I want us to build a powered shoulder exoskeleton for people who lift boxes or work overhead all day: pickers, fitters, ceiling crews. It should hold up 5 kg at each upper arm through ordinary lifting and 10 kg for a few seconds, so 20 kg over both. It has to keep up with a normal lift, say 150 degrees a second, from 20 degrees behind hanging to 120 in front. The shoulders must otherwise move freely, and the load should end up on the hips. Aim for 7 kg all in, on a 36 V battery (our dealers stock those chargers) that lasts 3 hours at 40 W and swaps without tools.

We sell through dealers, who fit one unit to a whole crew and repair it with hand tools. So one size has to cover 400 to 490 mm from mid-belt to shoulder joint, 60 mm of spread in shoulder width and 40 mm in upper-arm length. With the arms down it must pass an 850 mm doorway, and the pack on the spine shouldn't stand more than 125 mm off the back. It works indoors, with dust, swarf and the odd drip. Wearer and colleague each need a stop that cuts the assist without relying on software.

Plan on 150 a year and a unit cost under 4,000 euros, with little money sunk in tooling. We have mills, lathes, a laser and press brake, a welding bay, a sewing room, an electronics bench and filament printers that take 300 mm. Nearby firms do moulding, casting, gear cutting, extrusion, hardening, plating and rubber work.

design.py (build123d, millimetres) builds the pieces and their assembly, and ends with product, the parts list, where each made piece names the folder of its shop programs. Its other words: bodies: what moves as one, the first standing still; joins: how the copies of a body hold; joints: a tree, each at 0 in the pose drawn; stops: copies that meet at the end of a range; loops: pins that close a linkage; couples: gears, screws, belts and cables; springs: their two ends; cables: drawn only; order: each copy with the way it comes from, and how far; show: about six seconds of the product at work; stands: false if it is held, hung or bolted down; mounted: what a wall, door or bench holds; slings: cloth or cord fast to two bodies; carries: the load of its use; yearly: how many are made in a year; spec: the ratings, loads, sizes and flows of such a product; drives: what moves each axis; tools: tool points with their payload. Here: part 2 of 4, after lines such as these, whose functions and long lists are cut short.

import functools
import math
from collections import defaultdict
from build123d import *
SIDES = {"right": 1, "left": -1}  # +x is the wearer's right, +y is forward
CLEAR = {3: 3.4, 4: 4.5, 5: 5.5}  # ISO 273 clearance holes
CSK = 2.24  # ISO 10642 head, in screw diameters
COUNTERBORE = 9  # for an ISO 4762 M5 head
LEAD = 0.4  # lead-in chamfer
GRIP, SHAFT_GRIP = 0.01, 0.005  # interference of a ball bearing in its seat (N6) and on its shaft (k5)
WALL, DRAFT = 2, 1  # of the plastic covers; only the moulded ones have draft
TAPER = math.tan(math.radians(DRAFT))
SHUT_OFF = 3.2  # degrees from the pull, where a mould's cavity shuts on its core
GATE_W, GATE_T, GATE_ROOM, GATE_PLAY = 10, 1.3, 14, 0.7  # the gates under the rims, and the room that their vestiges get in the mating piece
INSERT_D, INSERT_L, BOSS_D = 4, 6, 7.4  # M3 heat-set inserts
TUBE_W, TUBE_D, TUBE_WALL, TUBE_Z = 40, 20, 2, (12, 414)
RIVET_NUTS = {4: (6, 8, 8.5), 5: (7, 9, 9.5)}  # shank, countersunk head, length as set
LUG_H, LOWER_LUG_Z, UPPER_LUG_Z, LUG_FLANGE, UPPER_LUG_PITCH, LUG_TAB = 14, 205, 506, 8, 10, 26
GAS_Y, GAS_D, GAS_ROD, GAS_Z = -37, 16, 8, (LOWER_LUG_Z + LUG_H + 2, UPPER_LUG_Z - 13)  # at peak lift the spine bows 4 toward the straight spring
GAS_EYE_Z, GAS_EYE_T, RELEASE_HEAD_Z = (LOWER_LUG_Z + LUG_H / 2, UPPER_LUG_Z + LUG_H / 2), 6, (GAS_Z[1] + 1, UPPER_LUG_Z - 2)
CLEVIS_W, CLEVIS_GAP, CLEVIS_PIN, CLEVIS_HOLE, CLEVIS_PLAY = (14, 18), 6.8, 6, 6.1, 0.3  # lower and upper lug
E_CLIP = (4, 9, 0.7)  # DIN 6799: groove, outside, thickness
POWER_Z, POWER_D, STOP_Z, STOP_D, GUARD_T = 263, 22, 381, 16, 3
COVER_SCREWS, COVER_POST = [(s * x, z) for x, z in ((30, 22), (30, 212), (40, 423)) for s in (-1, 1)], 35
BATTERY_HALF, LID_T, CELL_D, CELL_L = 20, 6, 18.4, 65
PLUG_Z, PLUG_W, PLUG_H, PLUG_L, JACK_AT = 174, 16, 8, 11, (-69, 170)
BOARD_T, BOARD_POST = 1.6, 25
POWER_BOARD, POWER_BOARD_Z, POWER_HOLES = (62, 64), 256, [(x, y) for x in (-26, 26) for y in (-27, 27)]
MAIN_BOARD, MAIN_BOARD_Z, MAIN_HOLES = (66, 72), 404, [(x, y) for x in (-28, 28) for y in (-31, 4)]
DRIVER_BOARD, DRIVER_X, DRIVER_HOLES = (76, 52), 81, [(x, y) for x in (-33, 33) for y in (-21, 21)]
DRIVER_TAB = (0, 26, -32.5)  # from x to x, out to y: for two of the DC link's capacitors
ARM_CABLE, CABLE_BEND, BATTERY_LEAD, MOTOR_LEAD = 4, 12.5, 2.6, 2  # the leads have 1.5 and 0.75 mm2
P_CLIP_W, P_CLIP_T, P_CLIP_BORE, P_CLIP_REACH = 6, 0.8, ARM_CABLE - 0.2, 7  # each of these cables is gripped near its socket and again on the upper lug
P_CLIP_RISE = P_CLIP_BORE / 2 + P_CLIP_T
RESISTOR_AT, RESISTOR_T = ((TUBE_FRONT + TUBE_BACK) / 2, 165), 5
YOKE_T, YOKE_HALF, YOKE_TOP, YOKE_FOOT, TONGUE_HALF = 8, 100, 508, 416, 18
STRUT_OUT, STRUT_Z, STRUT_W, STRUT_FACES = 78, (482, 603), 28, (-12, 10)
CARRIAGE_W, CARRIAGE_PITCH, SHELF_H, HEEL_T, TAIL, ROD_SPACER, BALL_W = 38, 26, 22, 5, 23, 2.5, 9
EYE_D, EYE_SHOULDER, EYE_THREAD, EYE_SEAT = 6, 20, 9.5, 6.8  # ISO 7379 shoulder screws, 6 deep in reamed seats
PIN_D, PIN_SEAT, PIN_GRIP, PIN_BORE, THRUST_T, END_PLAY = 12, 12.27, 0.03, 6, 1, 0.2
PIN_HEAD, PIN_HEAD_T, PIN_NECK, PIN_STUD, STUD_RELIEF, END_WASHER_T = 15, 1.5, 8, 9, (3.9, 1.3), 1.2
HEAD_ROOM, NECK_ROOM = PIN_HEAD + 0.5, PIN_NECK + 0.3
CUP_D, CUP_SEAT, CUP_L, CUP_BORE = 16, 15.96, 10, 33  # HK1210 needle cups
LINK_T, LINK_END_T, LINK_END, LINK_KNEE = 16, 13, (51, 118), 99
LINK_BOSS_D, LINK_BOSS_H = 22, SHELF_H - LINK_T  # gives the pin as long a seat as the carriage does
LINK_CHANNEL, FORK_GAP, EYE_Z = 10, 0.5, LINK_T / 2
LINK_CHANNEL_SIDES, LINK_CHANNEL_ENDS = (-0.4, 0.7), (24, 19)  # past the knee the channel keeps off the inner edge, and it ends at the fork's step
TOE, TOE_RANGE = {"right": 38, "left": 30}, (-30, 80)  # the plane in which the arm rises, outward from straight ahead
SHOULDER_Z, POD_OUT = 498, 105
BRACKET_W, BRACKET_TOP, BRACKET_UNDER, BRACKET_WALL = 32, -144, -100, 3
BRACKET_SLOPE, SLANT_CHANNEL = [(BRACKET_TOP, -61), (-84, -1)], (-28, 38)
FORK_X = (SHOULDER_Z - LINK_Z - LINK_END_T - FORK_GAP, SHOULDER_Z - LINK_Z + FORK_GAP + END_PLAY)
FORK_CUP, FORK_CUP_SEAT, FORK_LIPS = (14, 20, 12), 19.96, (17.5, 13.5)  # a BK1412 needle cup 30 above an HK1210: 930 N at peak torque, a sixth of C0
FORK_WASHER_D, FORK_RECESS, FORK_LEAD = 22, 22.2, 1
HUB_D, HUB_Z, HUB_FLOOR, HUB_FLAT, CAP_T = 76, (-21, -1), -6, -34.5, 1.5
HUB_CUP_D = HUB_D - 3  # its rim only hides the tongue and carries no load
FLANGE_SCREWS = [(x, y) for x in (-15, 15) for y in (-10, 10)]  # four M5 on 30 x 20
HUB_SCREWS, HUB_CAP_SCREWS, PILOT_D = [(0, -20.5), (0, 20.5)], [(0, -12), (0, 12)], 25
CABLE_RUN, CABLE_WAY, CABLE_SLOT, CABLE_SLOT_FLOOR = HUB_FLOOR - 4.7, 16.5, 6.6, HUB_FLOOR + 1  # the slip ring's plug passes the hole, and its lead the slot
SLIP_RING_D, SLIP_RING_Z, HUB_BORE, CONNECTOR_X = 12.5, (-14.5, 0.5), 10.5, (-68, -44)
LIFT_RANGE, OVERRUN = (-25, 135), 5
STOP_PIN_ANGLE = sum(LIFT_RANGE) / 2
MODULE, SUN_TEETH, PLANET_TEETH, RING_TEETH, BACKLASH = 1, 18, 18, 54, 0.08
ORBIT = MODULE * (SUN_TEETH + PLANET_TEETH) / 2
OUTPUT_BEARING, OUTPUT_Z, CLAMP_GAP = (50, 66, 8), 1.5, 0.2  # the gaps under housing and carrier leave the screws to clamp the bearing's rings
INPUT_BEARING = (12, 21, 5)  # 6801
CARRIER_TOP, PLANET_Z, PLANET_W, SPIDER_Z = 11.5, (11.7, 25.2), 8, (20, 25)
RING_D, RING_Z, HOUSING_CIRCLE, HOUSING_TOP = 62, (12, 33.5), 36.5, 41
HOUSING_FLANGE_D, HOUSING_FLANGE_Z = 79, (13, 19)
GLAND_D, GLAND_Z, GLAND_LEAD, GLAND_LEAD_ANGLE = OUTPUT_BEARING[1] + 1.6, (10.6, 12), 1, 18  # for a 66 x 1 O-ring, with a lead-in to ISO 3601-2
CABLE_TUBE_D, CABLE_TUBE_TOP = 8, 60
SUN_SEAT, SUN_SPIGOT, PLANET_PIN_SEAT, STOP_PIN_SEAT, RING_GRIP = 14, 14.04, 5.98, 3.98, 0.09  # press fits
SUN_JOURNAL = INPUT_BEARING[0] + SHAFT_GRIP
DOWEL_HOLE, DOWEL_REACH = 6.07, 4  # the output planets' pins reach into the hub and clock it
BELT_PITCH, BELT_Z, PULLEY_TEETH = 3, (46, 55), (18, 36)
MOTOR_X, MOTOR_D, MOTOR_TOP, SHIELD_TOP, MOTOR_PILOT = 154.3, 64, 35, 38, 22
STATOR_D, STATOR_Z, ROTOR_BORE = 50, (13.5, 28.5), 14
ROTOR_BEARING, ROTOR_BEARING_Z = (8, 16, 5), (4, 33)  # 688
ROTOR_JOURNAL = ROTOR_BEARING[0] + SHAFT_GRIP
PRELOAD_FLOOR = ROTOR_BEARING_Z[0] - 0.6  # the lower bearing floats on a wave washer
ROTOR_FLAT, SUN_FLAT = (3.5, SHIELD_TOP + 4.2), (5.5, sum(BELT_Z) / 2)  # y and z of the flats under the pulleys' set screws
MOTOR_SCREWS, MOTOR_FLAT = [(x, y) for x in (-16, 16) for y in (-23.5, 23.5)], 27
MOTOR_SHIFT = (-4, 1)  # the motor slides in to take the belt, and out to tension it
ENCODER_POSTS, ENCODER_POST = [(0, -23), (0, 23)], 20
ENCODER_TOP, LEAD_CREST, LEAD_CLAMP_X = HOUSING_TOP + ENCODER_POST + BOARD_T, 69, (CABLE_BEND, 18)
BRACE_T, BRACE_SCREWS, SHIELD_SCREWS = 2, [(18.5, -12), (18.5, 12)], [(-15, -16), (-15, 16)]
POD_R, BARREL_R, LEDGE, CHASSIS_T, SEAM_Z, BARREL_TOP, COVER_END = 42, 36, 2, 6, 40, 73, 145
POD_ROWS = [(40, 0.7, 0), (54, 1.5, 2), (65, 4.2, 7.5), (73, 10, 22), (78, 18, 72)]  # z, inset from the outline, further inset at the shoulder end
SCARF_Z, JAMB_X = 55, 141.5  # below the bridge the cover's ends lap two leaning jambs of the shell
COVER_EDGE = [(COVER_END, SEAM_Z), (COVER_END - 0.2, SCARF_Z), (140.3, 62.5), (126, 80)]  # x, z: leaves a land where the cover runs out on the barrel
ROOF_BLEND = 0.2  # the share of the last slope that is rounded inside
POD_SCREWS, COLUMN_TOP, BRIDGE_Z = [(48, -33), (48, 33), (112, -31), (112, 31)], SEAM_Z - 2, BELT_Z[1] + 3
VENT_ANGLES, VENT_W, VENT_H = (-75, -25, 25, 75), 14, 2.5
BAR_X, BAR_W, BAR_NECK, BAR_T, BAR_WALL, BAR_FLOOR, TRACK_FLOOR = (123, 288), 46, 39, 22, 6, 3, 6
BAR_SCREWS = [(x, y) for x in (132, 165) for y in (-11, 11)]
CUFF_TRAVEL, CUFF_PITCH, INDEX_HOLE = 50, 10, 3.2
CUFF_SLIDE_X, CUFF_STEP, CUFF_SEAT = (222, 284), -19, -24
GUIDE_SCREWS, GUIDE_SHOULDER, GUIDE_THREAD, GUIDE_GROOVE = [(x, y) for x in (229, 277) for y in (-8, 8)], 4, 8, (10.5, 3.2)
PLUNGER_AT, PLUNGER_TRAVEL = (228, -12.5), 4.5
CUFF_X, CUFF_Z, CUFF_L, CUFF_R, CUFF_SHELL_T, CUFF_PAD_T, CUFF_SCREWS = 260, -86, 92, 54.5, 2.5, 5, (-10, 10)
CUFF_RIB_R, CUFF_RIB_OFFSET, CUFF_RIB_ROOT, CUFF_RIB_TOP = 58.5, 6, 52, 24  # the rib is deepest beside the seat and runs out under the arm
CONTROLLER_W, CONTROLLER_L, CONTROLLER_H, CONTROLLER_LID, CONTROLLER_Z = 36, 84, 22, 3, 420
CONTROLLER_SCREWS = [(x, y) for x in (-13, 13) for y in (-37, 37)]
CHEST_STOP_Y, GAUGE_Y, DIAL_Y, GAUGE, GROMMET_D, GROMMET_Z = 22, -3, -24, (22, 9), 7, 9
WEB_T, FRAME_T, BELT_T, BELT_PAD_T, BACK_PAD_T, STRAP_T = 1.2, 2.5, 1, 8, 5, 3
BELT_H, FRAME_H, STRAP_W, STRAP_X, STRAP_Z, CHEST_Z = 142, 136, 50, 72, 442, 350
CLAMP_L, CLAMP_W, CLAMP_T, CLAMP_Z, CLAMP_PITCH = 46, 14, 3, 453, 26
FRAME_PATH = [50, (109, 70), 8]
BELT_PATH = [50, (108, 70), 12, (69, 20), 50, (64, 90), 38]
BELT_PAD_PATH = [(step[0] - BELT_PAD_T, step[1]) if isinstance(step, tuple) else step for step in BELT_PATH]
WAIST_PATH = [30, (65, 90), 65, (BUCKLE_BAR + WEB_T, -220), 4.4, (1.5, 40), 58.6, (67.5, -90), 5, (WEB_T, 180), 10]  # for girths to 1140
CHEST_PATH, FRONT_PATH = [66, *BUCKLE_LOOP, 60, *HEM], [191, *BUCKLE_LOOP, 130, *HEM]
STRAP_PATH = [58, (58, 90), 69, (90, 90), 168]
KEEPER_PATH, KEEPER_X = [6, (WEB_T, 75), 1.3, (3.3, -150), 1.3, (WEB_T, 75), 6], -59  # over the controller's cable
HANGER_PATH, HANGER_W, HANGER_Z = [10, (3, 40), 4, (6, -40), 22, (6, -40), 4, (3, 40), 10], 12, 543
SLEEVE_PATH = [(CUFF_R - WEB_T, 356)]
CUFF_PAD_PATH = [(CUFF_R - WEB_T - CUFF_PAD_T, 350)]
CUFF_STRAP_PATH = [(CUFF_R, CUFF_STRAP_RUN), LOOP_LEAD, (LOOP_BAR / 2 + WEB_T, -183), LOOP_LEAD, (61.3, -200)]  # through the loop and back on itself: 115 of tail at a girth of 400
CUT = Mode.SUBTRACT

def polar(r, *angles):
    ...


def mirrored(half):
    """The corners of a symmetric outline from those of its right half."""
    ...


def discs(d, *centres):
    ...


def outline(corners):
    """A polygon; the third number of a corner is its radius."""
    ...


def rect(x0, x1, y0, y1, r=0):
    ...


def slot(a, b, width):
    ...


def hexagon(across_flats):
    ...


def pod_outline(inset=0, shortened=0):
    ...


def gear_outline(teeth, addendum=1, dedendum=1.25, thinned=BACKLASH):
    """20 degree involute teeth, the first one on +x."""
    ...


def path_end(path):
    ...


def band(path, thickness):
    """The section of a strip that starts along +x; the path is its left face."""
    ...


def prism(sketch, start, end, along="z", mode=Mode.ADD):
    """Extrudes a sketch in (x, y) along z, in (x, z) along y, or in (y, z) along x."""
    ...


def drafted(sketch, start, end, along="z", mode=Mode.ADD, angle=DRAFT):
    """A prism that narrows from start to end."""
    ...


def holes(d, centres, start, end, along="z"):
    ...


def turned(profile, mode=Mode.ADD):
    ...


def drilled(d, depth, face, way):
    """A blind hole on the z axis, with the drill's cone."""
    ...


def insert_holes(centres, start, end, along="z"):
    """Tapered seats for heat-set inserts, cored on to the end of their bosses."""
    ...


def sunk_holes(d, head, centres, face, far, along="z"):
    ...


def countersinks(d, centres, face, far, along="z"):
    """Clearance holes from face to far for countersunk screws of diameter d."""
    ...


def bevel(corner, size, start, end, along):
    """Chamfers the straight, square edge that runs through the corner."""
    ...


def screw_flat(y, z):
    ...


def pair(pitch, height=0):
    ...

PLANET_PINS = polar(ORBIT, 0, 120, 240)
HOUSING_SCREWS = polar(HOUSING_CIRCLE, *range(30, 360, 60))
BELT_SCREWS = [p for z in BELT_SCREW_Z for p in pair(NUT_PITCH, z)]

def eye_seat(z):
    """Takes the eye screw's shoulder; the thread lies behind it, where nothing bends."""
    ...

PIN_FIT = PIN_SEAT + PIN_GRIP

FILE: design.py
def make_link_right():
    """Origin on the strut's upper pivot. Two lobes on the far eye meet the bracket's fork at the ends of its swing."""
    half, (x, y), lobe = STRUT_W / 2, LINK_END, 4
    lean = math.atan2(y - LINK_KNEE, x)
    lead = math.degrees(math.acos((BRACKET_W / 2 - lobe) / half))

    def edge(at, side):
        return at, LINK_KNEE + at * math.tan(lean) + side * 12 / math.cos(lean)

    with BuildSketch() as plan:
        add(outline([(-half, -TAIL, 4), (half, -TAIL, 4), (*edge(half, -1), 10), edge(x + 3, -1), edge(x - 3, 1), (*edge(-half, 1), 30)]))
        with Locations(LINK_END):
            Circle(half)
            with Locations(*polar(half, -TOE_RANGE[1] - lead, -TOE_RANGE[0] + lead)):
                Circle(lobe)
        fillet([v for v in plan.vertices() if math.dist((v.X, v.Y), LINK_END) < half + lobe], 4.5)
    with BuildPart() as link:
        prism(plan.sketch, 0, LINK_T)
        prism(rect(half + 8, x + 30, 60, y + 30), LINK_END_T, LINK_T, mode=CUT)
        for z in (-FORK_GAP, LINK_END_T + FORK_GAP - THRUST_T):
            holes(FORK_RECESS, [LINK_END], z, z + THRUST_T)  # for the thrust washers
        (inner, outer), (inner_end, outer_end) = LINK_CHANNEL_SIDES, LINK_CHANNEL_ENDS
        channel = [(-10, 12, 6), (10, 12, 6), (*edge(10, inner), 14), (*edge(inner_end, inner), 5), (*edge(outer_end, outer), 5), (*edge(-10, outer), 24)]
        prism(outline(channel), 0, LINK_CHANNEL, mode=CUT)  # cable channel
        prism(discs(LINK_BOSS_D), -LINK_BOSS_H, 0)
        holes(PIN_SEAT, [(0, 0), LINK_END], -LINK_BOSS_H, LINK_T)
        holes(HEAD_ROOM, [(0, 0)], LINK_T - PIN_HEAD_T, LINK_T)
        eye_seat(EYE_Z)
    return link.part


def make_link_left():
    with BuildPart() as link:
        mirror(make_link_right(), Plane.YZ)
    return link.part


FORK_PIN_Z, FORK_GRIP = (-24, 15.5), LINK_END_T + 2 * (FORK_GAP - THRUST_T)
FORK_PIN = [(PIN_BORE, FORK_PIN_Z[0]), (PIN_D, FORK_PIN_Z[0], 0.8), (PIN_D, -FORK_GRIP), (PIN_FIT, 0.6 - FORK_GRIP), (PIN_FIT, 0), (FORK_CUP[0], 0),
            (FORK_CUP[0], FORK_PIN_Z[1], 0.8), (PIN_BORE, FORK_PIN_Z[1])]
FORK_SHOULDERS = (BRACKET_TOP + FORK_CUP[2] + 0.5, BRACKET_UNDER - 1)


def make_fork_pin():
    """Pressed into the link's eye up to its shoulder; its ends are the needles' races."""
    with BuildPart() as pin:
        turned(FORK_PIN)
    return pin.part


def make_bracket():
    half, inner, outer, axis = BRACKET_W / 2, HUB_Z[0] - CAP_T, HUB_Z[1], -POD_OUT
    room = half - BRACKET_WALL
    (x0, z0), (x1, z1) = BRACKET_SLOPE
    slope = Plane(((x0 + x1) / 2, 0, (z0 + z1) / 2), x_dir=(1, 0, 1), z_dir=(1, 0, -1))
    with BuildPart() as bracket:
        prism(outline([(BRACKET_TOP, axis), (x0, z0, 10), (x1, z1, 10), (HUB_FLAT, outer), (HUB_FLAT, inner), (BRACKET_UNDER, inner, 38), (BRACKET_UNDER, axis)]), -half, half, "y")
        prism(discs(BRACKET_W, (0, axis)), BRACKET_TOP, BRACKET_UNDER, "x")
        prism(rect(HUB_FLAT, 23, -half, half), HUB_Z[0], HUB_FLOOR)  # tongue
        prism(rect(*FORK_X, -half, half), axis - half, axis + half, mode=CUT)
        for x in FORK_X:
            bevel((x, axis - half), FORK_LEAD, -half, half, "y")
        # each cup goes in from the top and stops on a shoulder; the lower one passes clear through the upper seat
        for seat, lip, mouth, shoulder, end in zip((FORK_CUP_SEAT, CUP_SEAT), FORK_LIPS, (BRACKET_TOP, FORK_X[1]), FORK_SHOULDERS, (FORK_X[0], BRACKET_UNDER)):
            sunk_holes(seat, seat + 2 * LEAD, [(0, axis)], mouth, shoulder, "x")
            holes(lip, [(0, axis)], shoulder, end, "x")
        # cable channel along the inside
        prism(rect(-room, room, axis + half + 4, z0 - 2, 5.5), BRACKET_TOP + 6, BRACKET_UNDER, "x", CUT)
        extrude(slope.offset(BRACKET_WALL) * rect(*SLANT_CHANNEL, -room, room, 5.5), 45, mode=CUT)
        prism(rect(x1 + 2, HUB_FLAT - 4, -room, room, 5.5), inner - 12, outer - BRACKET_WALL, mode=CUT)
        prism(slot((HUB_FLAT - 8, 0), (0, 0), CABLE_SLOT), inner, CABLE_SLOT_FLOOR, mode=CUT)
        holes(CABLE_WAY, [(0, 0)], inner, outer)
        holes(CLEAR[5], FLANGE_SCREWS, inner, outer)
        holes(COUNTERBORE, FLANGE_SCREWS, inner, HUB_Z[0] + 5.5)
        holes(3, HUB_CAP_SCREWS, inner, outer)
    return bracket.part


HUB = [(HUB_BORE, SLIP_RING_Z[1]), (SLIP_RING_D + 0.05, SLIP_RING_Z[1]), (SLIP_RING_D + 0.05, HUB_FLOOR, LEAD),
       (HUB_CUP_D, HUB_FLOOR), (HUB_CUP_D, HUB_Z[0]), (HUB_D, HUB_Z[0]), (HUB_D, HUB_Z[1], LEAD), (54.5, HUB_Z[1]), (54.5, OUTPUT_Z),
       (PILOT_D - 0.03, OUTPUT_Z), (PILOT_D - 0.03, OUTPUT_Z + 1.7, LEAD), (HUB_BORE, OUTPUT_Z + 1.7)]


def make_hub():
    swing = (LIFT_RANGE[1] - LIFT_RANGE[0]) / 2 + OVERRUN - 1
    with BuildSketch() as stop_groove:
        SlotArc(Edge.make_three_point_arc(*polar(HOUSING_CIRCLE, -swing, 0, swing)), 5)
    with BuildPart() as hub:
        turned(HUB)
        notch = BRACKET_W / 2 + 0.05
        prism(rect(-HUB_D, HUB_FLAT, -HUB_D, HUB_D), *HUB_Z, mode=CUT)
        prism(rect(-HUB_D, 0, -notch, notch), HUB_Z[0], HUB_FLOOR, mode=CUT)
        prism(stop_groove.sketch, HUB_Z[1] - 3, HUB_Z[1], mode=CUT)
        holes(CLEAR[5], FLANGE_SCREWS, HUB_FLOOR, OUTPUT_Z)
        holes(CLEAR[4], HUB_SCREWS, HUB_FLOOR, OUTPUT_Z)
        holes(DOWEL_HOLE, PLANET_PINS, HUB_FLOOR, OUTPUT_Z)
    return hub.part


def make_hub_cap():
    with BuildPart() as cap:
        prism(discs(HUB_D), 0, CAP_T)
        prism(rect(-HUB_D, HUB_FLAT + 0.3, -HUB_D, HUB_D), 0, CAP_T, mode=CUT)
        holes(CLEAR[3], HUB_CAP_SCREWS, 0, CAP_T)
    return cap.part


# Pod

def at_motor(points):
    return [(MOTOR_X + x, y) for x, y in points]


DRIVER_SCREWS = [(DRIVER_X + x, y) for x, y in DRIVER_HOLES]
HEAT_LAND, CHASSIS_FLOOR, PILOT_FLOOR, CHASSIS_TOP = (76, 96, -21, 21, 3), 3, 2, HOUSING_FLANGE_Z[0] - CLAMP_GAP
HUB_OPENING, END_POCKET, GATE_STEP_X = OUTPUT_BEARING[1] - 5, (171, 183, -14, 14, 5), MOTOR_X + BARREL_R - GATE_T - GATE_PLAY
GLAND_MOUTH = [(GLAND_D + 2 * GLAND_LEAD * math.tan(math.radians(GLAND_LEAD_ANGLE)), CHASSIS_TOP), (GLAND_D, CHASSIS_TOP - GLAND_LEAD)]


def make_pod_chassis():
    seat, inset = OUTPUT_BEARING[1], WALL + 0.35
    half = [(42, 14), (55, 14), (55, 33), (107, 31), (107, 14), (120, 14)]
    with BuildPart() as chassis:
        prism(pod_outline(), 0, LEDGE)
        prism(rect(GATE_STEP_X, MOTOR_X + POD_R, -POD_R, POD_R), LEDGE - GATE_PLAY, LEDGE, mode=CUT)  # for the shell's gate
        prism(pod_outline(inset), LEDGE, CHASSIS_T)
        prism(discs(2 * (POD_R - inset)), CHASSIS_T, CHASSIS_TOP)
        prism(outline([(x, y, 4.5) for x, y in half] + [(x, -y, 4.5) for x, y in reversed(half)]), CHASSIS_FLOOR, CHASSIS_T, mode=CUT)
        for s in (-1, 1):
            prism(rect(MOTOR_X - 10, MOTOR_X + 7, s * 14, s * 30, 5), CHASSIS_FLOOR, CHASSIS_T, mode=CUT)
        prism(rect(*END_POCKET), CHASSIS_FLOOR, CHASSIS_T, mode=CUT)
        prism(rect(*HEAT_LAND), CHASSIS_FLOOR, CHASSIS_T - 1)  # heat land under the driver
        holes(HUB_OPENING, [(0, 0)], 0, OUTPUT_Z)
        holes(seat, [(0, 0)], OUTPUT_Z, CHASSIS_TOP)
        turned([(0, CHASSIS_TOP), *GLAND_MOUTH, (GLAND_D, GLAND_Z[0]), (0, GLAND_Z[0])], CUT)  # O-ring gland; tumbling rounds the lead-in's edges
        prism(slot(*[(MOTOR_X + shift, 0) for shift in MOTOR_SHIFT], MOTOR_PILOT), PILOT_FLOOR, CHASSIS_T, mode=CUT)
        for x, y in at_motor(MOTOR_SCREWS):
            prism(slot(*[(x + shift, y) for shift in MOTOR_SHIFT], CLEAR[3] - 0.2), 0, CHASSIS_T, mode=CUT)
        holes(STOP_PIN_SEAT, polar(HOUSING_CIRCLE, -STOP_PIN_ANGLE, STOP_PIN_ANGLE), 0, CHASSIS_TOP)  # the stop pin of a right or a left pod
        countersinks(3, HOUSING_SCREWS + POD_SCREWS, 0, CHASSIS_TOP)
        holes(3, DRIVER_SCREWS, 0, CHASSIS_T)
        holes(4, BAR_SCREWS, 0, CHASSIS_T)
    return chassis.part


BEARING_TOP = OUTPUT_Z + OUTPUT_BEARING[2]
OUTPUT_CARRIER = [(CABLE_TUBE_D, OUTPUT_Z + 2, 0.3), (PILOT_D, OUTPUT_Z + 2), (PILOT_D, OUTPUT_Z + CLAMP_GAP, LEAD), (OUTPUT_BEARING[0], OUTPUT_Z + CLAMP_GAP, LEAD),
                  (OUTPUT_BEARING[0], BEARING_TOP), (54, BEARING_TOP), (54, CARRIER_TOP, LEAD), (CABLE_TUBE_D, CARRIER_TOP)]


def make_output_carrier():
    with BuildPart() as carrier:
        turned(OUTPUT_CARRIER)
        holes(PLANET_PIN_SEAT, PLANET_PINS, OUTPUT_Z, CARRIER_TOP)
        holes(5, FLANGE_SCREWS, OUTPUT_Z, CARRIER_TOP)
        holes(4, HUB_SCREWS, OUTPUT_Z, CARRIER_TOP)
    return carrier.part


CABLE_TUBE = [(6, OUTPUT_Z + 1), (9.6, OUTPUT_Z + 1), (9.6, OUTPUT_Z + 2), (CABLE_TUBE_D + 0.03, OUTPUT_Z + 2), (CABLE_TUBE_D + 0.03, CARRIER_TOP - 0.5),
              (CABLE_TUBE_D - 0.05, CARRIER_TOP), (CABLE_TUBE_D - 0.05, CABLE_TUBE_TOP, 0.3), (6, CABLE_TUBE_TOP)]


def make_cable_tube():
    """Takes the slip ring's lead through both suns, ferrules first, is the output sun's journal, and carries the joint encoder's magnet."""
    with BuildPart() as tube:
        turned(CABLE_TUBE)
    return tube.part


TIP_D = MODULE * (SUN_TEETH + 2)
PLANET_BORE = 9.98  # HK0608 needle cup
PLANET = [(PLANET_BORE, 0, 0.3), (13, 0), (13, 0.4), (TIP_D, 0.4), (TIP_D, PLANET_W - 0.4), (13, PLANET_W - 0.4), (13, PLANET_W), (PLANET_BORE, PLANET_W)]
OUTPUT_SUN = [(CABLE_TUBE_D, PLANET_Z[0]), (TIP_D, PLANET_Z[0]), (TIP_D, SPIDER_Z[0]), (SUN_SPIGOT, SPIDER_Z[0]), (SUN_SPIGOT, SPIDER_Z[1], LEAD), (CABLE_TUBE_D, SPIDER_Z[1])]
INPUT_SUN = [(8.5, PLANET_Z[1]), (TIP_D, PLANET_Z[1]), (TIP_D, RING_Z[1] - 0.5), (14.5, RING_Z[1] - 0.5), (14.5, RING_Z[1]), (SUN_JOURNAL, RING_Z[1]),
             (SUN_JOURNAL, BELT_Z[1] + 1, LEAD), (8.5, BELT_Z[1] + 1)]


def toothed(blank, teeth):
    heights = [corner[1] for corner in blank if corner[0] == TIP_D]
    with BuildPart() as gear:
        turned([(min(d, TIP_D - 5 * MODULE), *rest) for d, *rest in blank])
        prism(gear_outline(teeth) - discs(TIP_D - 5.2 * MODULE), *heights)
    return gear.part


def make_planet():
    return toothed(PLANET, PLANET_TEETH)


def make_output_sun():
    return toothed(OUTPUT_SUN, SUN_TEETH)


def make_input_sun():
    with BuildPart() as sun:
        add(toothed(INPUT_SUN, SUN_TEETH))
        screw_flat(*SUN_FLAT)
    return sun.part


def make_input_carrier():
    with BuildPart() as carrier:
        prism(outline([(*p, 7) for p in polar(ORBIT + 14, 0, 120, 240)]), *SPIDER_Z)
        holes(SUN_SEAT, [(0, 0)], *SPIDER_Z)
        holes(PLANET_PIN_SEAT, PLANET_PINS, *SPIDER_Z)
    return carrier.part


RING_BORE = MODULE * (RING_TEETH - 1.6)
RING_GEAR = [(RING_BORE, RING_Z[0]), (RING_D + RING_GRIP, RING_Z[0]), (RING_D + RING_GRIP, RING_Z[1], 0.6), (RING_BORE, RING_Z[1])]


def ring_gaps():
    return gear_outline(RING_TEETH, 1.25, 0.9, -BACKLASH).rotate(Axis.Z, 180 / RING_TEETH)


def make_ring_gear():
    with BuildPart() as ring:
        turned(RING_GEAR)
        prism(ring_gaps(), *RING_Z, mode=CUT)
    return ring.part


INPUT_TOP = RING_Z[1] + 2 * INPUT_BEARING[2]
RING_SCREW_Z, POST_LAND, HOUSING_STEPS = sum(HOUSING_FLANGE_Z) / 2, 14, ((-1, RING_Z[1] + 2), (1, SHIELD_TOP))
HOUSING_SPIGOT, SEAL_SHOULDER = OUTPUT_BEARING[1] - 0.08, GLAND_D - 0.2  # the shoulder pushes the O-ring on past the gland's lead-in
REDUCER_HOUSING = [(RING_D, BEARING_TOP, LEAD), (HOUSING_SPIGOT, BEARING_TOP, LEAD), (HOUSING_SPIGOT, GLAND_Z[1]), (SEAL_SHOULDER, GLAND_Z[1]), (SEAL_SHOULDER, HOUSING_FLANGE_Z[0]),
                   (HOUSING_FLANGE_D, HOUSING_FLANGE_Z[0]), (HOUSING_FLANGE_D, HOUSING_FLANGE_Z[1], LEAD), (RING_D + 5, HOUSING_FLANGE_Z[1]),
                   (RING_D + 5, RING_Z[1] + 2, 1), (52, RING_Z[1] + 2), (52, HOUSING_TOP, LEAD), (26, HOUSING_TOP), (26, INPUT_TOP + 1, LEAD),
                   (19, INPUT_TOP + 1), (19, INPUT_TOP), (INPUT_BEARING[1] - GRIP, INPUT_TOP), (INPUT_BEARING[1] - GRIP, RING_Z[1], LEAD), (RING_D, RING_Z[1])]


def make_reducer_housing():
    with BuildPart() as housing:
        turned(REDUCER_HOUSING)
        for s, floor in HOUSING_STEPS:
            prism(rect(s * POST_LAND, s * POD_R, -POD_R, POD_R), floor, HOUSING_TOP, mode=CUT)
        holes(3, BRACE_SCREWS, RING_Z[1], SHIELD_TOP)
        holes(3, HOUSING_SCREWS, *HOUSING_FLANGE_Z)
        holes(3, ENCODER_POSTS, HOUSING_TOP - 5.6, HOUSING_TOP)
        holes(3, [(0, RING_SCREW_Z)], RING_D / 2 - 1, POD_R, "x")
    return housing.part


MOTOR_FLOOR = ROTOR_BEARING_Z[0] + ROTOR_BEARING[2]
MOTOR_FLANGE = 6
MOTOR_WAIST = [(MOTOR_D, CHASSIS_T + MOTOR_FLANGE), (53, CHASSIS_T + MOTOR_FLANGE), (53, MOTOR_TOP - MOTOR_FLANGE), (MOTOR_D, MOTOR_TOP - MOTOR_FLANGE)]
FLOATING_SEAT, PILOT_END = ROTOR_BEARING[1] + 0.02, PILOT_FLOOR + 0.3
MOTOR_HOUSING = [(12, PILOT_END), (MOTOR_PILOT - 0.1, PILOT_END, LEAD), (MOTOR_PILOT - 0.1, CHASSIS_T), (MOTOR_D, CHASSIS_T, LEAD), *MOTOR_WAIST, (MOTOR_D, MOTOR_TOP, LEAD),
                 (STATOR_D + 0.05, MOTOR_TOP, LEAD), (STATOR_D + 0.05, STATOR_Z[0]), (STATOR_D - 2, STATOR_Z[0]), (STATOR_D - 2, MOTOR_FLOOR), (FLOATING_SEAT, MOTOR_FLOOR, LEAD),
                 (FLOATING_SEAT, PRELOAD_FLOOR), (12, PRELOAD_FLOOR)]
LEAD_X, LEAD_NOTCH = -19, 7.5


def make_motor_housing():
    with BuildPart() as housing:
        turned(MOTOR_HOUSING)
        prism(rect(-MOTOR_FLAT, MOTOR_FLAT, -MOTOR_D, MOTOR_D), 0, MOTOR_TOP, mode=Mode.INTERSECT)  # room to slide toward the driver
        holes(3, MOTOR_SCREWS, CHASSIS_T, CHASSIS_T + MOTOR_FLANGE)
        holes(3, MOTOR_SCREWS, MOTOR_TOP - MOTOR_FLANGE, MOTOR_TOP)
    return housing.part


END_SHIELD = [(ROTOR_BEARING[1] - GRIP, ROTOR_BEARING_Z[1], LEAD), (STATOR_D, ROTOR_BEARING_Z[1], LEAD), (STATOR_D, MOTOR_TOP), (MOTOR_D, MOTOR_TOP), (MOTOR_D, SHIELD_TOP, LEAD),
              (22, SHIELD_TOP), (22, SHIELD_TOP + 1), (14, SHIELD_TOP + 1), (14, SHIELD_TOP), (ROTOR_BEARING[1] - GRIP, SHIELD_TOP)]


def make_end_shield():
    with BuildPart() as shield:
        turned(END_SHIELD)
        holes(CLEAR[3], MOTOR_SCREWS, MOTOR_TOP, SHIELD_TOP)
        holes(3, ENCODER_POSTS + SHIELD_SCREWS, ROTOR_BEARING_Z[1], SHIELD_TOP)
        prism(slot((-MOTOR_D, 0), (LEAD_X, 0), LEAD_NOTCH), ROTOR_BEARING_Z[1], SHIELD_TOP, mode=CUT)  # the leads are laid in with their plug on
    return shield.part


SHAFT_TOP, MAGNET, SHAFT_BORE = BELT_Z[1] + 1, (6, 2.5), (5, 24)
ROTOR_SHAFT = [(0, ROTOR_BEARING_Z[0]), (ROTOR_JOURNAL, ROTOR_BEARING_Z[0], LEAD), (ROTOR_JOURNAL, MOTOR_FLOOR), (10.4, MOTOR_FLOOR), (10.4, STATOR_Z[0] - 2),
               (17, STATOR_Z[0] - 2), (17, STATOR_Z[0]), (ROTOR_BORE - 0.04, STATOR_Z[0]), (ROTOR_BORE - 0.04, STATOR_Z[1] + 1, LEAD), (10.4, STATOR_Z[1] + 1),
               (10.4, ROTOR_BEARING_Z[1]), (ROTOR_JOURNAL, ROTOR_BEARING_Z[1]), (ROTOR_JOURNAL, SHAFT_TOP, 0.3), (0, SHAFT_TOP)]


def make_rotor_shaft():
    with BuildPart() as shaft:
        turned(ROTOR_SHAFT)
        drilled(*SHAFT_BORE, ROTOR_BEARING_Z[0], 1)  # saves weight
        screw_flat(*ROTOR_FLAT)
        holes(MAGNET[0] + 0.05, [(0, 0)], SHAFT_TOP - MAGNET[1], SHAFT_TOP)
    return shaft.part


def make_belt_brace():
    """Props the motor against the reducer just under the belt, so that the belt's pull doesn't bend the chassis."""
    (x, y), room = at_motor(SHIELD_SCREWS)[1], 11.5
    with BuildPart() as brace:
        prism(rect(POST_LAND, x + 5, -y - 4, y + 4, 2), 0, BRACE_T)
        for start, end in ((25, 63), (68, 99), (104, MOTOR_X)):  # ways to the driver's sockets
            prism(rect(start, end, -room, room, 4), 0, BRACE_T, mode=CUT)
        holes(CLEAR[3], BRACE_SCREWS, 0, BRACE_T)
        for s in (-1, 1):
            prism(slot(*[(x + shift, s * y) for shift in MOTOR_SHIFT], CLEAR[3]), 0, BRACE_T, mode=CUT)
    return brace.part


def make_lead_clamp():
    """Grips the slip ring's lead above the cable tube and turns it with the pod. Its lip lies against the encoder's edge."""
    (_, y), (start, end) = ENCODER_POSTS[0], LEAD_CLAMP_X
    with BuildPart() as clamp:
        prism(rect(-4, end, y - 4, y + 4), ENCODER_TOP, ENCODER_TOP + WALL)
        prism(rect(10.2, end, y - 4, 4), ENCODER_TOP - BOARD_T, ENCODER_TOP + WALL)
        prism(rect(-4, 4, ENCODER_TOP, LEAD_CREST + 2), start, end, "x")
        prism(discs(ARM_CABLE, (0, LEAD_CREST)) + rect(-1.5, 1.5, LEAD_CREST, LEAD_CREST + 2), start, end, "x", CUT)
        holes(CLEAR[3], ENCODER_POSTS[:1], ENCODER_TOP, ENCODER_TOP + WALL)
    return clamp.part


def screw_columns(start, end):
    """Round columns at the pod's screws, each tied to the wall by a rib."""
    drafted(discs(BOSS_D, *POD_SCREWS), start, end, angle=-0.6)
    for x, y in POD_SCREWS:
        flare = TAPER * (end - start)
        prism(outline([(x - 2, start), (x + 2, start), (x + 2 + flare, end), (x - 2 - flare, end)]), y, y + math.copysign(8, y), "y")


def barrel_d(z):
    return 2 * (BARREL_R - TAPER * (z - LEDGE))

def barrel(inset, start, end, mode=Mode.ADD, angle=DRAFT):
    drafted(discs(barrel_d(start) - 2 * inset, (MOTOR_X, 0)), start, end, mode=mode, angle=angle)


def cover_scarf(mode=Mode.ADD):
    barrel(-0.2, SCARF_Z, SEAM_Z, mode, -SHUT_OFF)


def jamb_cone():
    barrel(0.1, BRIDGE_Z, SEAM_Z, angle=-SHUT_OFF)


def barrel_vents():
    """Notches in the barrel's rim, under the motor cap."""
    notch = outline(mirrored([(VENT_W / 2 - 0.5, BARREL_TOP - VENT_H), (VENT_W / 2, BARREL_TOP)]))
    for angle in VENT_ANGLES:
        extrude(Pos(MOTOR_X, 0) * Rot(0, 0, angle) * (Plane.YZ.offset(BARREL_R - 2 * WALL) * notch), 2 * WALL, both=True, mode=CUT)


def make_pod_shell():
    with BuildPart() as jambs:
        jamb_cone()
        prism(pod_outline(0.75 * WALL), COLUMN_TOP, SEAM_Z)
        drafted(pod_outline(WALL / 4), LEDGE, BARREL_TOP, mode=Mode.INTERSECT)
        prism(outline([(JAMB_X, COLUMN_TOP), (MOTOR_X, COLUMN_TOP), (MOTOR_X + 1, BRIDGE_Z), (JAMB_X - 1, BRIDGE_Z)]), -POD_R, POD_R, "y", Mode.INTERSECT)
    with BuildPart() as inside:
        screw_columns(CHASSIS_T, COLUMN_TOP)
        drafted(pod_outline(WALL / 2), LEDGE, BARREL_TOP, mode=Mode.INTERSECT)
        drafted(discs(4.6, *POD_SCREWS), CHASSIS_T, COLUMN_TOP, mode=CUT, angle=0.6)
        barrel(0.1, BRIDGE_Z, BARREL_TOP)  # bridge over the belt
        add(jambs.part)
        barrel(WALL + 0.3, COLUMN_TOP, BARREL_TOP, CUT)
    with BuildPart() as shell:
        drafted(pod_outline(), LEDGE, BARREL_TOP)
        drafted(pod_outline(WALL), LEDGE, BARREL_TOP, mode=CUT)
        prism(outline([(-POD_R, SEAM_Z), (COVER_END + 0.2, SEAM_Z), (COVER_END + 0.6, BARREL_TOP), (-POD_R, BARREL_TOP)]), -POD_R, POD_R, "y", CUT)
        add(inside.part)
        barrel_vents()
    return shell.part


@functools.cache
def pod_cover_body(wall=0):
    """The pod cover's skin, or the room that lies a wall inside it."""
    drops = (0.5, 0, 0.4, 0.9, 1)
    rows = [Vector(z - wall * drop, inset + wall * (1 - drop / 2 if z > SEAM_Z else 1), shortened) for (z, inset, shortened), drop in zip(POD_ROWS, drops)]
    if wall:  # inside, the slope runs into the roof in a wide round
        corner = rows.pop()
        slope = (corner - rows[-1]) * ROOF_BLEND
        level = Vector(0, 2 * slope.Y, slope.Z)
        rows += [corner - slope, corner + (level - slope) / 4, corner + level]
    sections = [Plane.XY.offset(z) * pod_outline(inset, shortened) for z, inset, shortened in rows]
    with BuildPart() as body:
        loft(sections[:4])
        loft(sections[3:5], ruled=True)
        if wall:
            loft(sections[4:])
    return body.part


TONGUE, TONGUE_Z = (106, 136, -15, 15, 2), (POD_ROWS[-1][0] - WALL, POD_ROWS[-1][0] + 0.8)


@functools.cache
def pod_cover_skin(wall=0):
    top = TONGUE_Z[1]
    with BuildPart() as skin:
        add(pod_cover_body(wall))
        prism(outline([*COVER_EDGE, (MOTOR_X + POD_R, top), (MOTOR_X + POD_R, SEAM_Z)]), -POD_R, POD_R, "y", CUT)
        barrel(-0.2, SCARF_Z, top, CUT, -0.6)
        cover_scarf(CUT)
        prism(rect(*TONGUE), *TONGUE_Z)
    return skin.part


def make_pod_cover():
    with BuildPart() as bosses:
        screw_columns(SEAM_Z, TONGUE_Z[0])
        add(pod_cover_body(WALL / 2), mode=Mode.INTERSECT)
        prism(discs(BOSS_D - 0.2, *POD_SCREWS), COLUMN_TOP, SEAM_Z)
        insert_holes(POD_SCREWS, COLUMN_TOP, TONGUE_Z[0])
    with BuildPart() as cover:
        add(pod_cover_skin())
        add(pod_cover_body(WALL), mode=CUT)
        add(bosses.part)
    return cover.part


def make_motor_cap():
    with BuildPart() as cap:
        prism(discs(barrel_d(BARREL_TOP)), 0, CAP_T)
        holes(CLEAR[3], MOTOR_SCREWS, 0, CAP_T)
    return cap.part


def board_corners(size, tab=None, inset=0):
    x, y = size[0] / 2 - inset, size[1] / 2 - inset
    ear = [(tab[0] + inset, -y), (tab[0] + inset, tab[2] + inset), (tab[1] - inset, tab[2] + inset), (tab[1] - inset, -y)] if tab else []
    return [(-x, -y), *ear, (x, -y), (x, y), (-x, y)]


def board(size, screws, tab=None):
    with BuildPart() as pcb:
        prism(outline(board_corners(size, tab)), 0, BOARD_T)
        holes(3.2, screws, 0, BOARD_T)
    return pcb.part


def make_driver_board():
    return board(DRIVER_BOARD, DRIVER_HOLES, DRIVER_TAB)


def make_main_board():
    return board(MAIN_BOARD, MAIN_HOLES)


def make_power_board():
    return board(POWER_BOARD, POWER_HOLES)


# Arm bar and cuff

def make_arm_bar():
    half, room, track = BAR_W / 2, BAR_W / 2 - BAR_WALL, CUFF_SLIDE_X[0] - CUFF_TRAVEL
    edge = [(BAR_X[0], BAR_NECK / 2, 8), (182, BAR_NECK / 2, 10), (192, half, 10), (BAR_X[1], half, 8)]  # the neck leaves the motor's screws free
    with BuildPart() as bar:
        prism(outline(edge + [(x, -y, r) for x, y, r in reversed(edge)]), -BAR_T, 0)
        prism(rect(track, CUFF_SLIDE_X[1], -room, room, 4.5), -BAR_T, -TRACK_FLOOR, mode=CUT)
        prism(rect(BAR_X[0] + 3, track - 2, -room, room, 5), -BAR_T, -BAR_FLOOR, mode=CUT)
        prism(rect(138, 158, -14, 14, 5), -BAR_FLOOR, 0, mode=CUT)
        for (upper, y), (lower, _) in zip(GUIDE_SCREWS, GUIDE_SCREWS[2:]):
            ends = (upper - CUFF_TRAVEL - 0.5, y), (lower + 0.5, y)
            prism(slot(*ends, 5.3), -TRACK_FLOOR, 0, mode=CUT)
            prism(slot(*ends, GUIDE_GROOVE[0]), -GUIDE_GROOVE[1], 0, mode=CUT)
        countersinks(4, BAR_SCREWS, -BAR_FLOOR, 0)
        holes(6, [PLUNGER_AT], -half, half, "y")  # the plunger of a right or a left arm
    return bar.part


def make_cuff_slide():
    half, sole = BAR_W / 2 - BAR_WALL - 0.1, -TRACK_FLOOR - 0.1
    notches = [(PLUNGER_AT[0] + step, PLUNGER_AT[1]) for step in range(0, CUFF_TRAVEL + 1, CUFF_PITCH)]
    with BuildPart() as slide:
        prism(rect(*CUFF_SLIDE_X, -half, half, 4.6), CUFF_STEP, sole)
        prism(rect(CUFF_X - 19, CUFF_X + 19, -12, 12, 5), CUFF_SEAT, sole)
        holes(4, GUIDE_SCREWS, sole - 10, sole)
        holes(4, [(CUFF_X + x, 0) for x in CUFF_SCREWS], CUFF_SEAT, CUFF_SEAT + 15)
        for s in SIDES.values():
            holes(INDEX_HOLE, notches, s * (half - 4.5), s * half, "y")
    return slide.part


def make_cuff_shell():
    """About the arm's axis z, with its seat toward +x; it reaches round under the raised arm."""
    seat, half = CUFF_SEAT - CUFF_Z, CUFF_L / 2 - 8
    with BuildSketch() as section:
        SlotArc(Edge.make_three_point_arc(*polar(CUFF_R + CUFF_SHELL_T / 2, -39, 45, 134)), CUFF_SHELL_T)
    with BuildPart() as rib:
        foot, root, top = CUFF_R - CUFF_RIB_OFFSET, CUFF_RIB_ROOT / 2, CUFF_RIB_TOP / 2
        profile = Plane.XZ * outline([(foot, -root), (CUFF_RIB_R, -top), (CUFF_RIB_R, top), (foot, root)])
        revolve(Pos(CUFF_RIB_OFFSET, 0) * profile, Axis((CUFF_RIB_OFFSET, 0, 0), (0, 0, 1)), 130)
        holes(2 * CUFF_R + 2, [(0, 0)], -half, half)
        split(bisect_by=Plane.YZ.offset(seat), keep=Keep.BOTTOM)
    with BuildPart() as shell:
        turned([(2 * CUFF_R + 1, -27), (2 * seat + 4, -16), (2 * seat + 4, 16), (2 * CUFF_R + 1, 27)])
        prism(rect(CUFF_R - 12, seat, -12, 12), -half, half, mode=Mode.INTERSECT)
        prism(section.sketch, -half, half)
        add(rib.part)
        countersinks(4, [(0, z) for z in CUFF_SCREWS], CUFF_R + 0.2, seat, "x")
        holes(CSK * 4 + 0.2, [(0, z) for z in CUFF_SCREWS], CUFF_R - 1, CUFF_R + 0.2, "x")
    return shell.part


# Chest controller

def controller_section(inset=0):
    return rect(inset - CONTROLLER_W / 2, CONTROLLER_W / 2 - inset, inset - CONTROLLER_L / 2, CONTROLLER_L / 2 - inset, 5 - inset)


def make_controller_case():
    with BuildPart() as case:
        prism(rect(-STRAP_W / 2, STRAP_W / 2, -CONTROLLER_L / 2, CONTROLLER_L / 2, 5), 0, 1.25)  # sewing flange
        prism(controller_section(), 0, CONTROLLER_H)
        prism(controller_section(WALL), WALL, CONTROLLER_H, mode=CUT)
        prism(discs(8, *CONTROLLER_SCREWS), WALL, CONTROLLER_H)
        holes(2.3, CONTROLLER_SCREWS, CONTROLLER_H - 12, CONTROLLER_H)
        holes(GROMMET_D - 0.3, [(0, GROMMET_Z)], CONTROLLER_L / 2 - WALL, CONTROLLER_L / 2, "y")
    return case.part


def make_controller_lid():
    width, height = GAUGE[0] / 2 + 0.2, GAUGE[1] / 2 + 0.2
    with BuildPart() as lid:
        prism(controller_section(), 0, CONTROLLER_LID)
        holes(STOP_D + 0.3, [(0, CHEST_STOP_Y)], 0, CONTROLLER_LID)
        prism(rect(-width, width, GAUGE_Y - height, GAUGE_Y + height), 0, CONTROLLER_LID, mode=CUT)
        holes(7.3, [(0, DIAL_Y)], 0, CONTROLLER_LID)
        holes(3.2, CONTROLLER_SCREWS, 0, CONTROLLER_LID)
    return lid.part


# Belt and harness

def strip(path, thickness, width):
    with BuildPart() as piece:
        prism(band(path, thickness), -width / 2, width / 2)
    return piece.part


def make_cuff_sleeve():
    return strip(SLEEVE_PATH, WEB_T, CUFF_L - 4)


def make_cuff_pad():
    return strip(CUFF_PAD_PATH, CUFF_PAD_T, CUFF_L)


def make_cuff_strap():
    return strip(CUFF_STRAP_PATH, WEB_T, STRAP_W)


def make_shoulder_strap():
    with BuildPart() as strap:
        add(strip(STRAP_PATH, STRAP_T, STRAP_W))
        holes(CLEAR[4], [(CLAMP_Z - STRAP_Z, z) for z, _ in pair(CLAMP_PITCH)], -STRAP_T, 0, "y")
    return strap.part


def make_strap_clamp():
    """Its screws go through the shoulder strap into the yoke."""
    with BuildPart() as clamp:
        prism(rect(-CLAMP_L / 2, CLAMP_L / 2, -CLAMP_W / 2, CLAMP_W / 2, 3), 0, CLAMP_T)
        countersinks(4, pair(CLAMP_PITCH), CLAMP_T, 0)
    return clamp.part


def make_cable_keeper():
    return strip(KEEPER_PATH, WEB_T, STRAP_W)


def make_hang_loop():
    return strip(HANGER_PATH, WEB_T, HANGER_W)


def make_waist_strap():
    return strip(WAIST_PATH, WEB_T, STRAP_W)


def make_front_strap():
    return strip(FRONT_PATH, WEB_T, STRAP_W / 2)


def make_chest_strap():
    return strip(CHEST_PATH, WEB_T, STRAP_W / 2)


def make_lumbar_frame():
    flat, (radius, _), _ = FRAME_PATH
    half = FRAME_H / 2
    window_end = path_end([flat, (radius, 50)]) * Plane.XZ.location
    tip = path_end(FRAME_PATH) * Plane.XZ.location
    with BuildPart() as frame:
        prism(band(FRAME_PATH, FRAME_T), -half, half)
        prism(rect(38, 90, -24, 30, 6), -10, 30, "y", CUT)
        extrude(window_end * outline([(-62, -24), (-22, -24, 20), (8, -12, 8), (8, 12, 8), (-22, 30, 20), (-62, 30)]), 30, both=True, mode=CUT)
        extrude(tip * (rect(-16, 5, -half - 1, half + 1) - rect(-60, 0, -half, half, 16)), 10, both=True, mode=CUT)
        mirror(about=Plane.YZ)
        holes(CLEAR[5], [(x, z - BELT_H / 2) for x, z in BELT_SCREWS], -FRAME_T, 0, "y")
        holes(8, [(x, z - BELT_H / 2) for x, z in COVER_SCREWS[:2]], -FRAME_T, 0, "y")
    return frame.part


def belt_layer(path, thickness):
    half, side = BELT_H / 2, path_end(path[:4]).position.Y
    with BuildPart() as layer:
        prism(band(path, thickness), -half, half)
        for s in (-1, 1):
            prism(outline([(side, s * half), (side + path[4], s * 42), (250, s * 42), (250, s * half)]), 0, 200, "x", CUT)
        mirror(about=Plane.YZ)
        holes(12, [(x, z - half) for x, z in BELT_SCREWS], -thickness, 0, "y")
        holes(8, [(x, z - half) for x, z in COVER_SCREWS[:2]], -thickness, 0, "y")
    return layer.part


def make_belt():
    return belt_layer(BELT_PATH, BELT_T)


def make_belt_pad():
    return belt_layer(BELT_PAD_PATH, BELT_PAD_T)


def make_back_pad():
    faces, neck, edge, top = (YOKE_T + STRAP_T, YOKE_T + STRAP_T + BACK_PAD_T), STRAP_X - STRAP_W / 2 - 2, STRAP_X + STRAP_W / 2 + 4, STRAP_Z + STRAP_PATH[0]
    with BuildPart() as pad:
        prism(outline(mirrored([(32, 340, 12), (40, 400, 40), (edge, 436, 10), (edge, top, 10), (neck, top, 2), (neck, 552, 20)])), *faces, "y")
        for x, z in pair(2 * STRAP_X, CLAMP_Z):
            prism(rect(x - CLAMP_L / 2 - 0.5, x + CLAMP_L / 2 + 0.5, z - CLAMP_W / 2 - 0.5, z + CLAMP_W / 2 + 0.5, 3), *faces, "y", CUT)
        holes(8, COVER_SCREWS[-2:], *faces, "y")
    return pad.part


# Bought parts

SCREW_HEADS = {3: (5.5, 2.5, 2), 4: (7, 3, 2.5), 5: (8.5, 4, 3)}  # cap head, its key, the key of button and countersunk heads


def make_cap_screw(d, length):
    head, key, _ = SCREW_HEADS[d]
    with BuildPart() as screw:
        turned([(0, -length), (d, -length, 0.12 * d), (d, 0), (head, 0), (head, d, 0.1 * d), (0, d)])
        prism(hexagon(key), 0.45 * d, d, mode=CUT)
    return screw.part


def make_button_screw(d, length):
    with BuildPart() as screw:
        turned([(0, -length), (d, -length, 0.12 * d), (d, 0), (1.9 * d, 0), (1.9 * d, 0.08 * d), (1.72 * d, 0.22 * d), (1.3 * d, 0.42 * d), (0.8 * d, 0.55 * d), (0, 0.55 * d)])
        prism(hexagon(SCREW_HEADS[d][2]), 0.2 * d, d, mode=CUT)
    return screw.part


def make_countersunk_screw(d, length):
    with BuildPart() as screw:
        turned([(0, -length), (d, -length, 0.1 * d), (d, (1 - CSK) * d / 2), (CSK * d, 0), (0, 0)])
        prism(hexagon(SCREW_HEADS[d][2]), -0.44 * d, 0, mode=CUT)
    return screw.part


def make_set_screw(d, length):
    with BuildPart() as screw:
        turned([(0, -length), (d, -length, 0.12 * d), (d, 0), (0, 0)])
        prism(hexagon(d / 2), -d / 2, 0, mode=CUT)
    return screw.part


def make_tapping_screw(d, length):
    with BuildPart() as screw:
        turned([(0, -length), (0.2 * d, -length), (d, 0.8 * d - length), (d, 0), (1.9 * d, 0), (1.9 * d, 0.83 * d, 0.33 * d), (0, 0.83 * d)])
        prism(rect(-d / 2, d / 2, -0.3, 0.3) + rect(-0.3, 0.3, -d / 2, d / 2), 0.4 * d, d, mode=CUT)
    return screw.part


def make_shoulder_screw():
    tip = -GUIDE_SHOULDER - GUIDE_THREAD
    with BuildPart() as screw:
        turned([(0, tip), (4, tip, LEAD), (4, -GUIDE_SHOULDER), (5, -GUIDE_SHOULDER), (5, 0), (9, 0), (9, 2, LEAD), (0, 2)])
        prism(hexagon(2.5), 0, 2, mode=CUT)
    return screw.part


RIVET_CRIMP = 3.5


def make_rivet_nut(d):
    """As set in the tube's wall, its head flush at z = 0."""
    shank, head, length = RIVET_NUTS[d]
    with BuildPart() as nut:
        turned([(d + 0.2, 0), (head, 0), (shank, (shank - head) / 2), (shank, -TUBE_WALL), (head, -TUBE_WALL), (head, -RIVET_CRIMP, LEAD), (shank, -RIVET_CRIMP),
                (shank, -length, LEAD), (d, -length), (d, -RIVET_CRIMP), (d + 0.2, -RIVET_CRIMP)])
    return nut.part


def make_nut(d, across_flats, height):
    with BuildPart() as nut:
        prism(hexagon(across_flats) - discs(d), 0, height)
    return nut.part


def make_lock_nut():
    with BuildPart() as nut:
        prism(hexagon(8) - discs(5), 0, 4.7)
        turned([(5, 4.7), (7.5, 4.7), (6.4, 6.2), (5, 6.2)])
    return nut.part


def make_ring(bore, outside, height):
    with BuildPart() as ring:
        turned([(bore, 0), (outside, 0), (outside, height), (bore, height)])
    return ring.part


def make_closed_cup(bore, outside, height):
    with BuildPart() as cup:
        turned([(bore + 0.03, 0), (outside, 0, LEAD), (outside, height, LEAD), (0, height), (0, height - 2.7), (bore + 0.03, height - 2.7)])
    return cup.part


def make_insert():
    with BuildPart() as insert:
        turned([(3, -INSERT_L), (INSERT_D, -INSERT_L), (INSERT_D, 0), (3, 0)])
    return insert.part


def make_dowel(d, length):
    with BuildPart() as dowel:
        turned([(0, 0), (d, 0, LEAD), (d, length, LEAD), (0, length)])
    return dowel.part


def make_standoff(length, stud):
    """M3, 5 across flats: a stud and a tapped end, or two tapped ends."""
    with BuildPart() as standoff:
        prism(hexagon(5), 0, length)
        holes(3, [(0, 0)], length - 8, length)
        if stud:
            prism(discs(3), -stud, 0)
        else:
            holes(3, [(0, 0)], 0, 8)
    return standoff.part


def raceway(d, width):
    return [(d, width / 2 - 1), (d - 1, width / 2), (d, width / 2 + 1)]


def make_inner_ring(bore, outside, width):
    land = bore + 0.32 * (outside - bore)
    with BuildPart() as ring:
        turned([(bore, 0, 0.3), (land, 0), *raceway(land, width), (land, width), (bore, width, 0.3)])
    return ring.part


def make_outer_ring(bore, outside, width):
    seal, land = bore + 0.32 * (outside - bore) + 0.1, outside - 0.3 * (outside - bore)
    with BuildPart() as ring:
        turned([(seal, 0.3), (land, 0.3), (land, 0), (outside, 0, 0.3), (outside, width, 0.3), (land, width), (land, width - 0.3), (seal, width - 0.3), *raceway(seal, width)[::-1]])
    return ring.part


def make_o_ring(bore, cord):
    """As it lies, in the middle of its gland."""
    with BuildPart() as ring:
        Torus((bore + cord) / 2, cord / 2)
    return ring.part


def make_eye_screw():
    """ISO 7379: an f9 shoulder and an M5 thread."""
    tip, shoulder = -EYE_SHOULDER - EYE_THREAD, EYE_D - 0.02
    with BuildPart() as screw:
        turned([(0, tip), (5, tip, 0.6), (5, -EYE_SHOULDER), (shoulder, -EYE_SHOULDER, 0.2), (shoulder, 0), (10, 0), (10, 4.5, LEAD), (0, 4.5)])
        prism(hexagon(3), 2, 4.5, mode=CUT)
    return screw.part


def make_rod_end():
    """ISO 12240-4, bore 6: the eye's axis is z, the M6 shank points along +x."""
    with BuildPart() as eye:
        turned([(0, -3.375), (20, -3.375, 1), (20, 3.375, 1), (0, 3.375)])
        prism(discs(EYE_D), 8, 36, "x")
        Sphere(6.4, mode=CUT)
    return eye.part


def make_rod_end_ball():
    with BuildPart() as ball:
        Sphere(6.35)
        prism(discs(14) - discs(EYE_D), -BALL_W / 2, BALL_W / 2, mode=Mode.INTERSECT)
    return ball.part


def gas_eye(z, root, width):
    prism(discs(width, (0, z)) + rect(-width / 2, width / 2, z, root), -GAS_EYE_T / 2, GAS_EYE_T / 2, "x")
    holes(CLEVIS_HOLE, [(0, z)], -GAS_EYE_T / 2, GAS_EYE_T / 2, "x")


def make_gas_spring_body():
    foot, top = GAS_Z
    with BuildPart() as body:
        turned([(0, foot), (GAS_D, foot, 1), (GAS_D, top, 1), (GAS_ROD + 0.1, top), (GAS_ROD + 0.1, top - 120), (0, top - 120)])
        gas_eye(GAS_EYE_Z[0], foot, 12)
    return body.part


def make_gas_spring_rod():
    foot, top = RELEASE_HEAD_Z
    with BuildPart() as rod:
        prism(discs(GAS_ROD), GAS_Z[1] - 115, foot)
        prism(rect(-6, 6, -7, 7, 2), foot, top)
        prism(outline([(-6, top - 1), (-6, top - 3), (-LUG_TAB, foot + 2), (-LUG_TAB, foot + 4)]), -4, 4, "x")
        gas_eye(GAS_EYE_Z[1], top, 12)
    return rod.part


def make_clevis_pin(grip):
    (groove, _, width), d, start = E_CLIP, CLEVIS_PIN, -grip - CLEVIS_PLAY
    end = start - width - 0.05
    with BuildPart() as pin:
        turned([(0, end - 1.5), (d, end - 1.5, LEAD), (d, end), (groove, end), (groove, start), (d, start), (d, 0), (9, 0), (9, 1.5, LEAD), (0, 1.5)])
    return pin.part


def make_e_clip():
    """Open toward +x."""
    groove, outside, thickness = E_CLIP
    with BuildPart() as clip:
        prism(discs(outside) - discs(groove) - rect(0, outside, -0.42 * groove, 0.42 * groove), 0, thickness)
    return clip.part


def make_p_clip():
    """As screwed shut: origin under its screw, the cable along y."""
    half, eye = P_CLIP_W / 2, (P_CLIP_REACH, P_CLIP_RISE)
    with BuildPart() as clip:
        prism(rect(-3.5, P_CLIP_REACH, 0, 2 * P_CLIP_T) + discs(2 * P_CLIP_RISE, eye), -half, half, "y")
        holes(P_CLIP_BORE, [eye], -half, half, "y")
        holes(3.2, [(0, 0)], 0, 2 * P_CLIP_T)
    return clip.part


def make_push_button(d, depth):
    with BuildPart() as button:
        turned([(0, -depth), (d - 3, -depth), (d - 3, -11), (d, -11), (d, 0), (d + 3, 0), (d + 3, 2, 1), (d - 4, 2), (d - 4, 1), (d - 5, 1), (d - 5, 3, 0.5), (0, 3)])
    return button.part


def make_mushroom_button():
    with BuildPart() as button:
        turned([(0, -18), (STOP_D - 1, -18), (STOP_D - 1, -11), (STOP_D, -11), (STOP_D, 0), (20, 0), (20, 5), (14, 5), (14, 11), (29, 11), (29, 19, 3), (0, 19)])
    return button.part


def make_assist_dial():
    """The panel's back lies on z = 0."""
    with BuildPart() as dial:
        prism(rect(-5, 5, -5.5, 5.5), -7, 0)
        turned([(0, 0), (7, 0), (7, 6), (6, 6), (6, 15, LEAD), (0, 15)])
    return dial.part


def make_assist_knob():
    with BuildPart() as knob:
        turned([(5.95, 0), (17, 0), (15, 11, 1), (0, 11), (0, 8.5), (5.95, 8.5)])
    return knob.part


def make_charge_gauge():
    width, height = GAUGE[0] / 2, GAUGE[1] / 2
    with BuildPart() as gauge:
        prism(rect(-width, width, -height, height), -12, 0)
        prism(rect(-width - 2, width + 2, -height - 2, height + 2, 1), 0, 1.5)
    return gauge.part


def make_grommet():
    with BuildPart() as grommet:
        turned([(ARM_CABLE, -WALL - 1), (GROMMET_D, -WALL - 1, LEAD), (GROMMET_D, 0), (GROMMET_D + 3, 0), (GROMMET_D - 1, 6), (ARM_CABLE, 6)])
    return grommet.part


def make_brake_resistor():
    """TO-247: origin under its screw hole, leads toward +y."""
    with BuildPart() as resistor:
        prism(rect(-8, 8, -5.5, 15.5) - discs(3.6), 0, RESISTOR_T)
        prism(discs(1.2, *pair(10, RESISTOR_T / 2)), 15.5, 21, "y")
    return resistor.part


def make_cell_pack():
    """Two layers of five cells, with the protection board on top."""
    pitch = CELL_D - 0.1
    cells = [(-7.9, k * pitch) for k in (-1, 0, 1)] + [(7.9, k * pitch) for k in (-0.5, 0.5)]
    with BuildPart() as pack:
        for centre in cells:
            for foot in (0, CELL_L + 0.5):
                prism(discs(CELL_D, centre), foot, foot + CELL_L)
        prism(rect(-12, 9, -22, 22), CELL_L, CELL_L + 0.5)
        prism(rect(-15, 9, -24, 24), 2 * CELL_L + 0.5, 2 * CELL_L + 5)
    return pack.part


def plug_section():
    return rect(-PLUG_W / 2 + 0.1, PLUG_W / 2 - 0.1, -PLUG_H / 2 + 0.1, PLUG_H / 2 - 0.1, 1)


def make_battery_plug():
    """Mating face at z = 0, body below; it is shut in between the case's wall and the lid's fingers."""
    with BuildPart() as plug:
        prism(plug_section(), -PLUG_L, 0)
        prism(rect(-PLUG_W / 2 - 1, PLUG_W / 2 + 1, -PLUG_H / 2 - 3, PLUG_H / 2 + 3), -WALL - 1.5, -WALL)
        sunk_holes(2.1, 4.4, pair(5), 0, -7)
    return plug.part
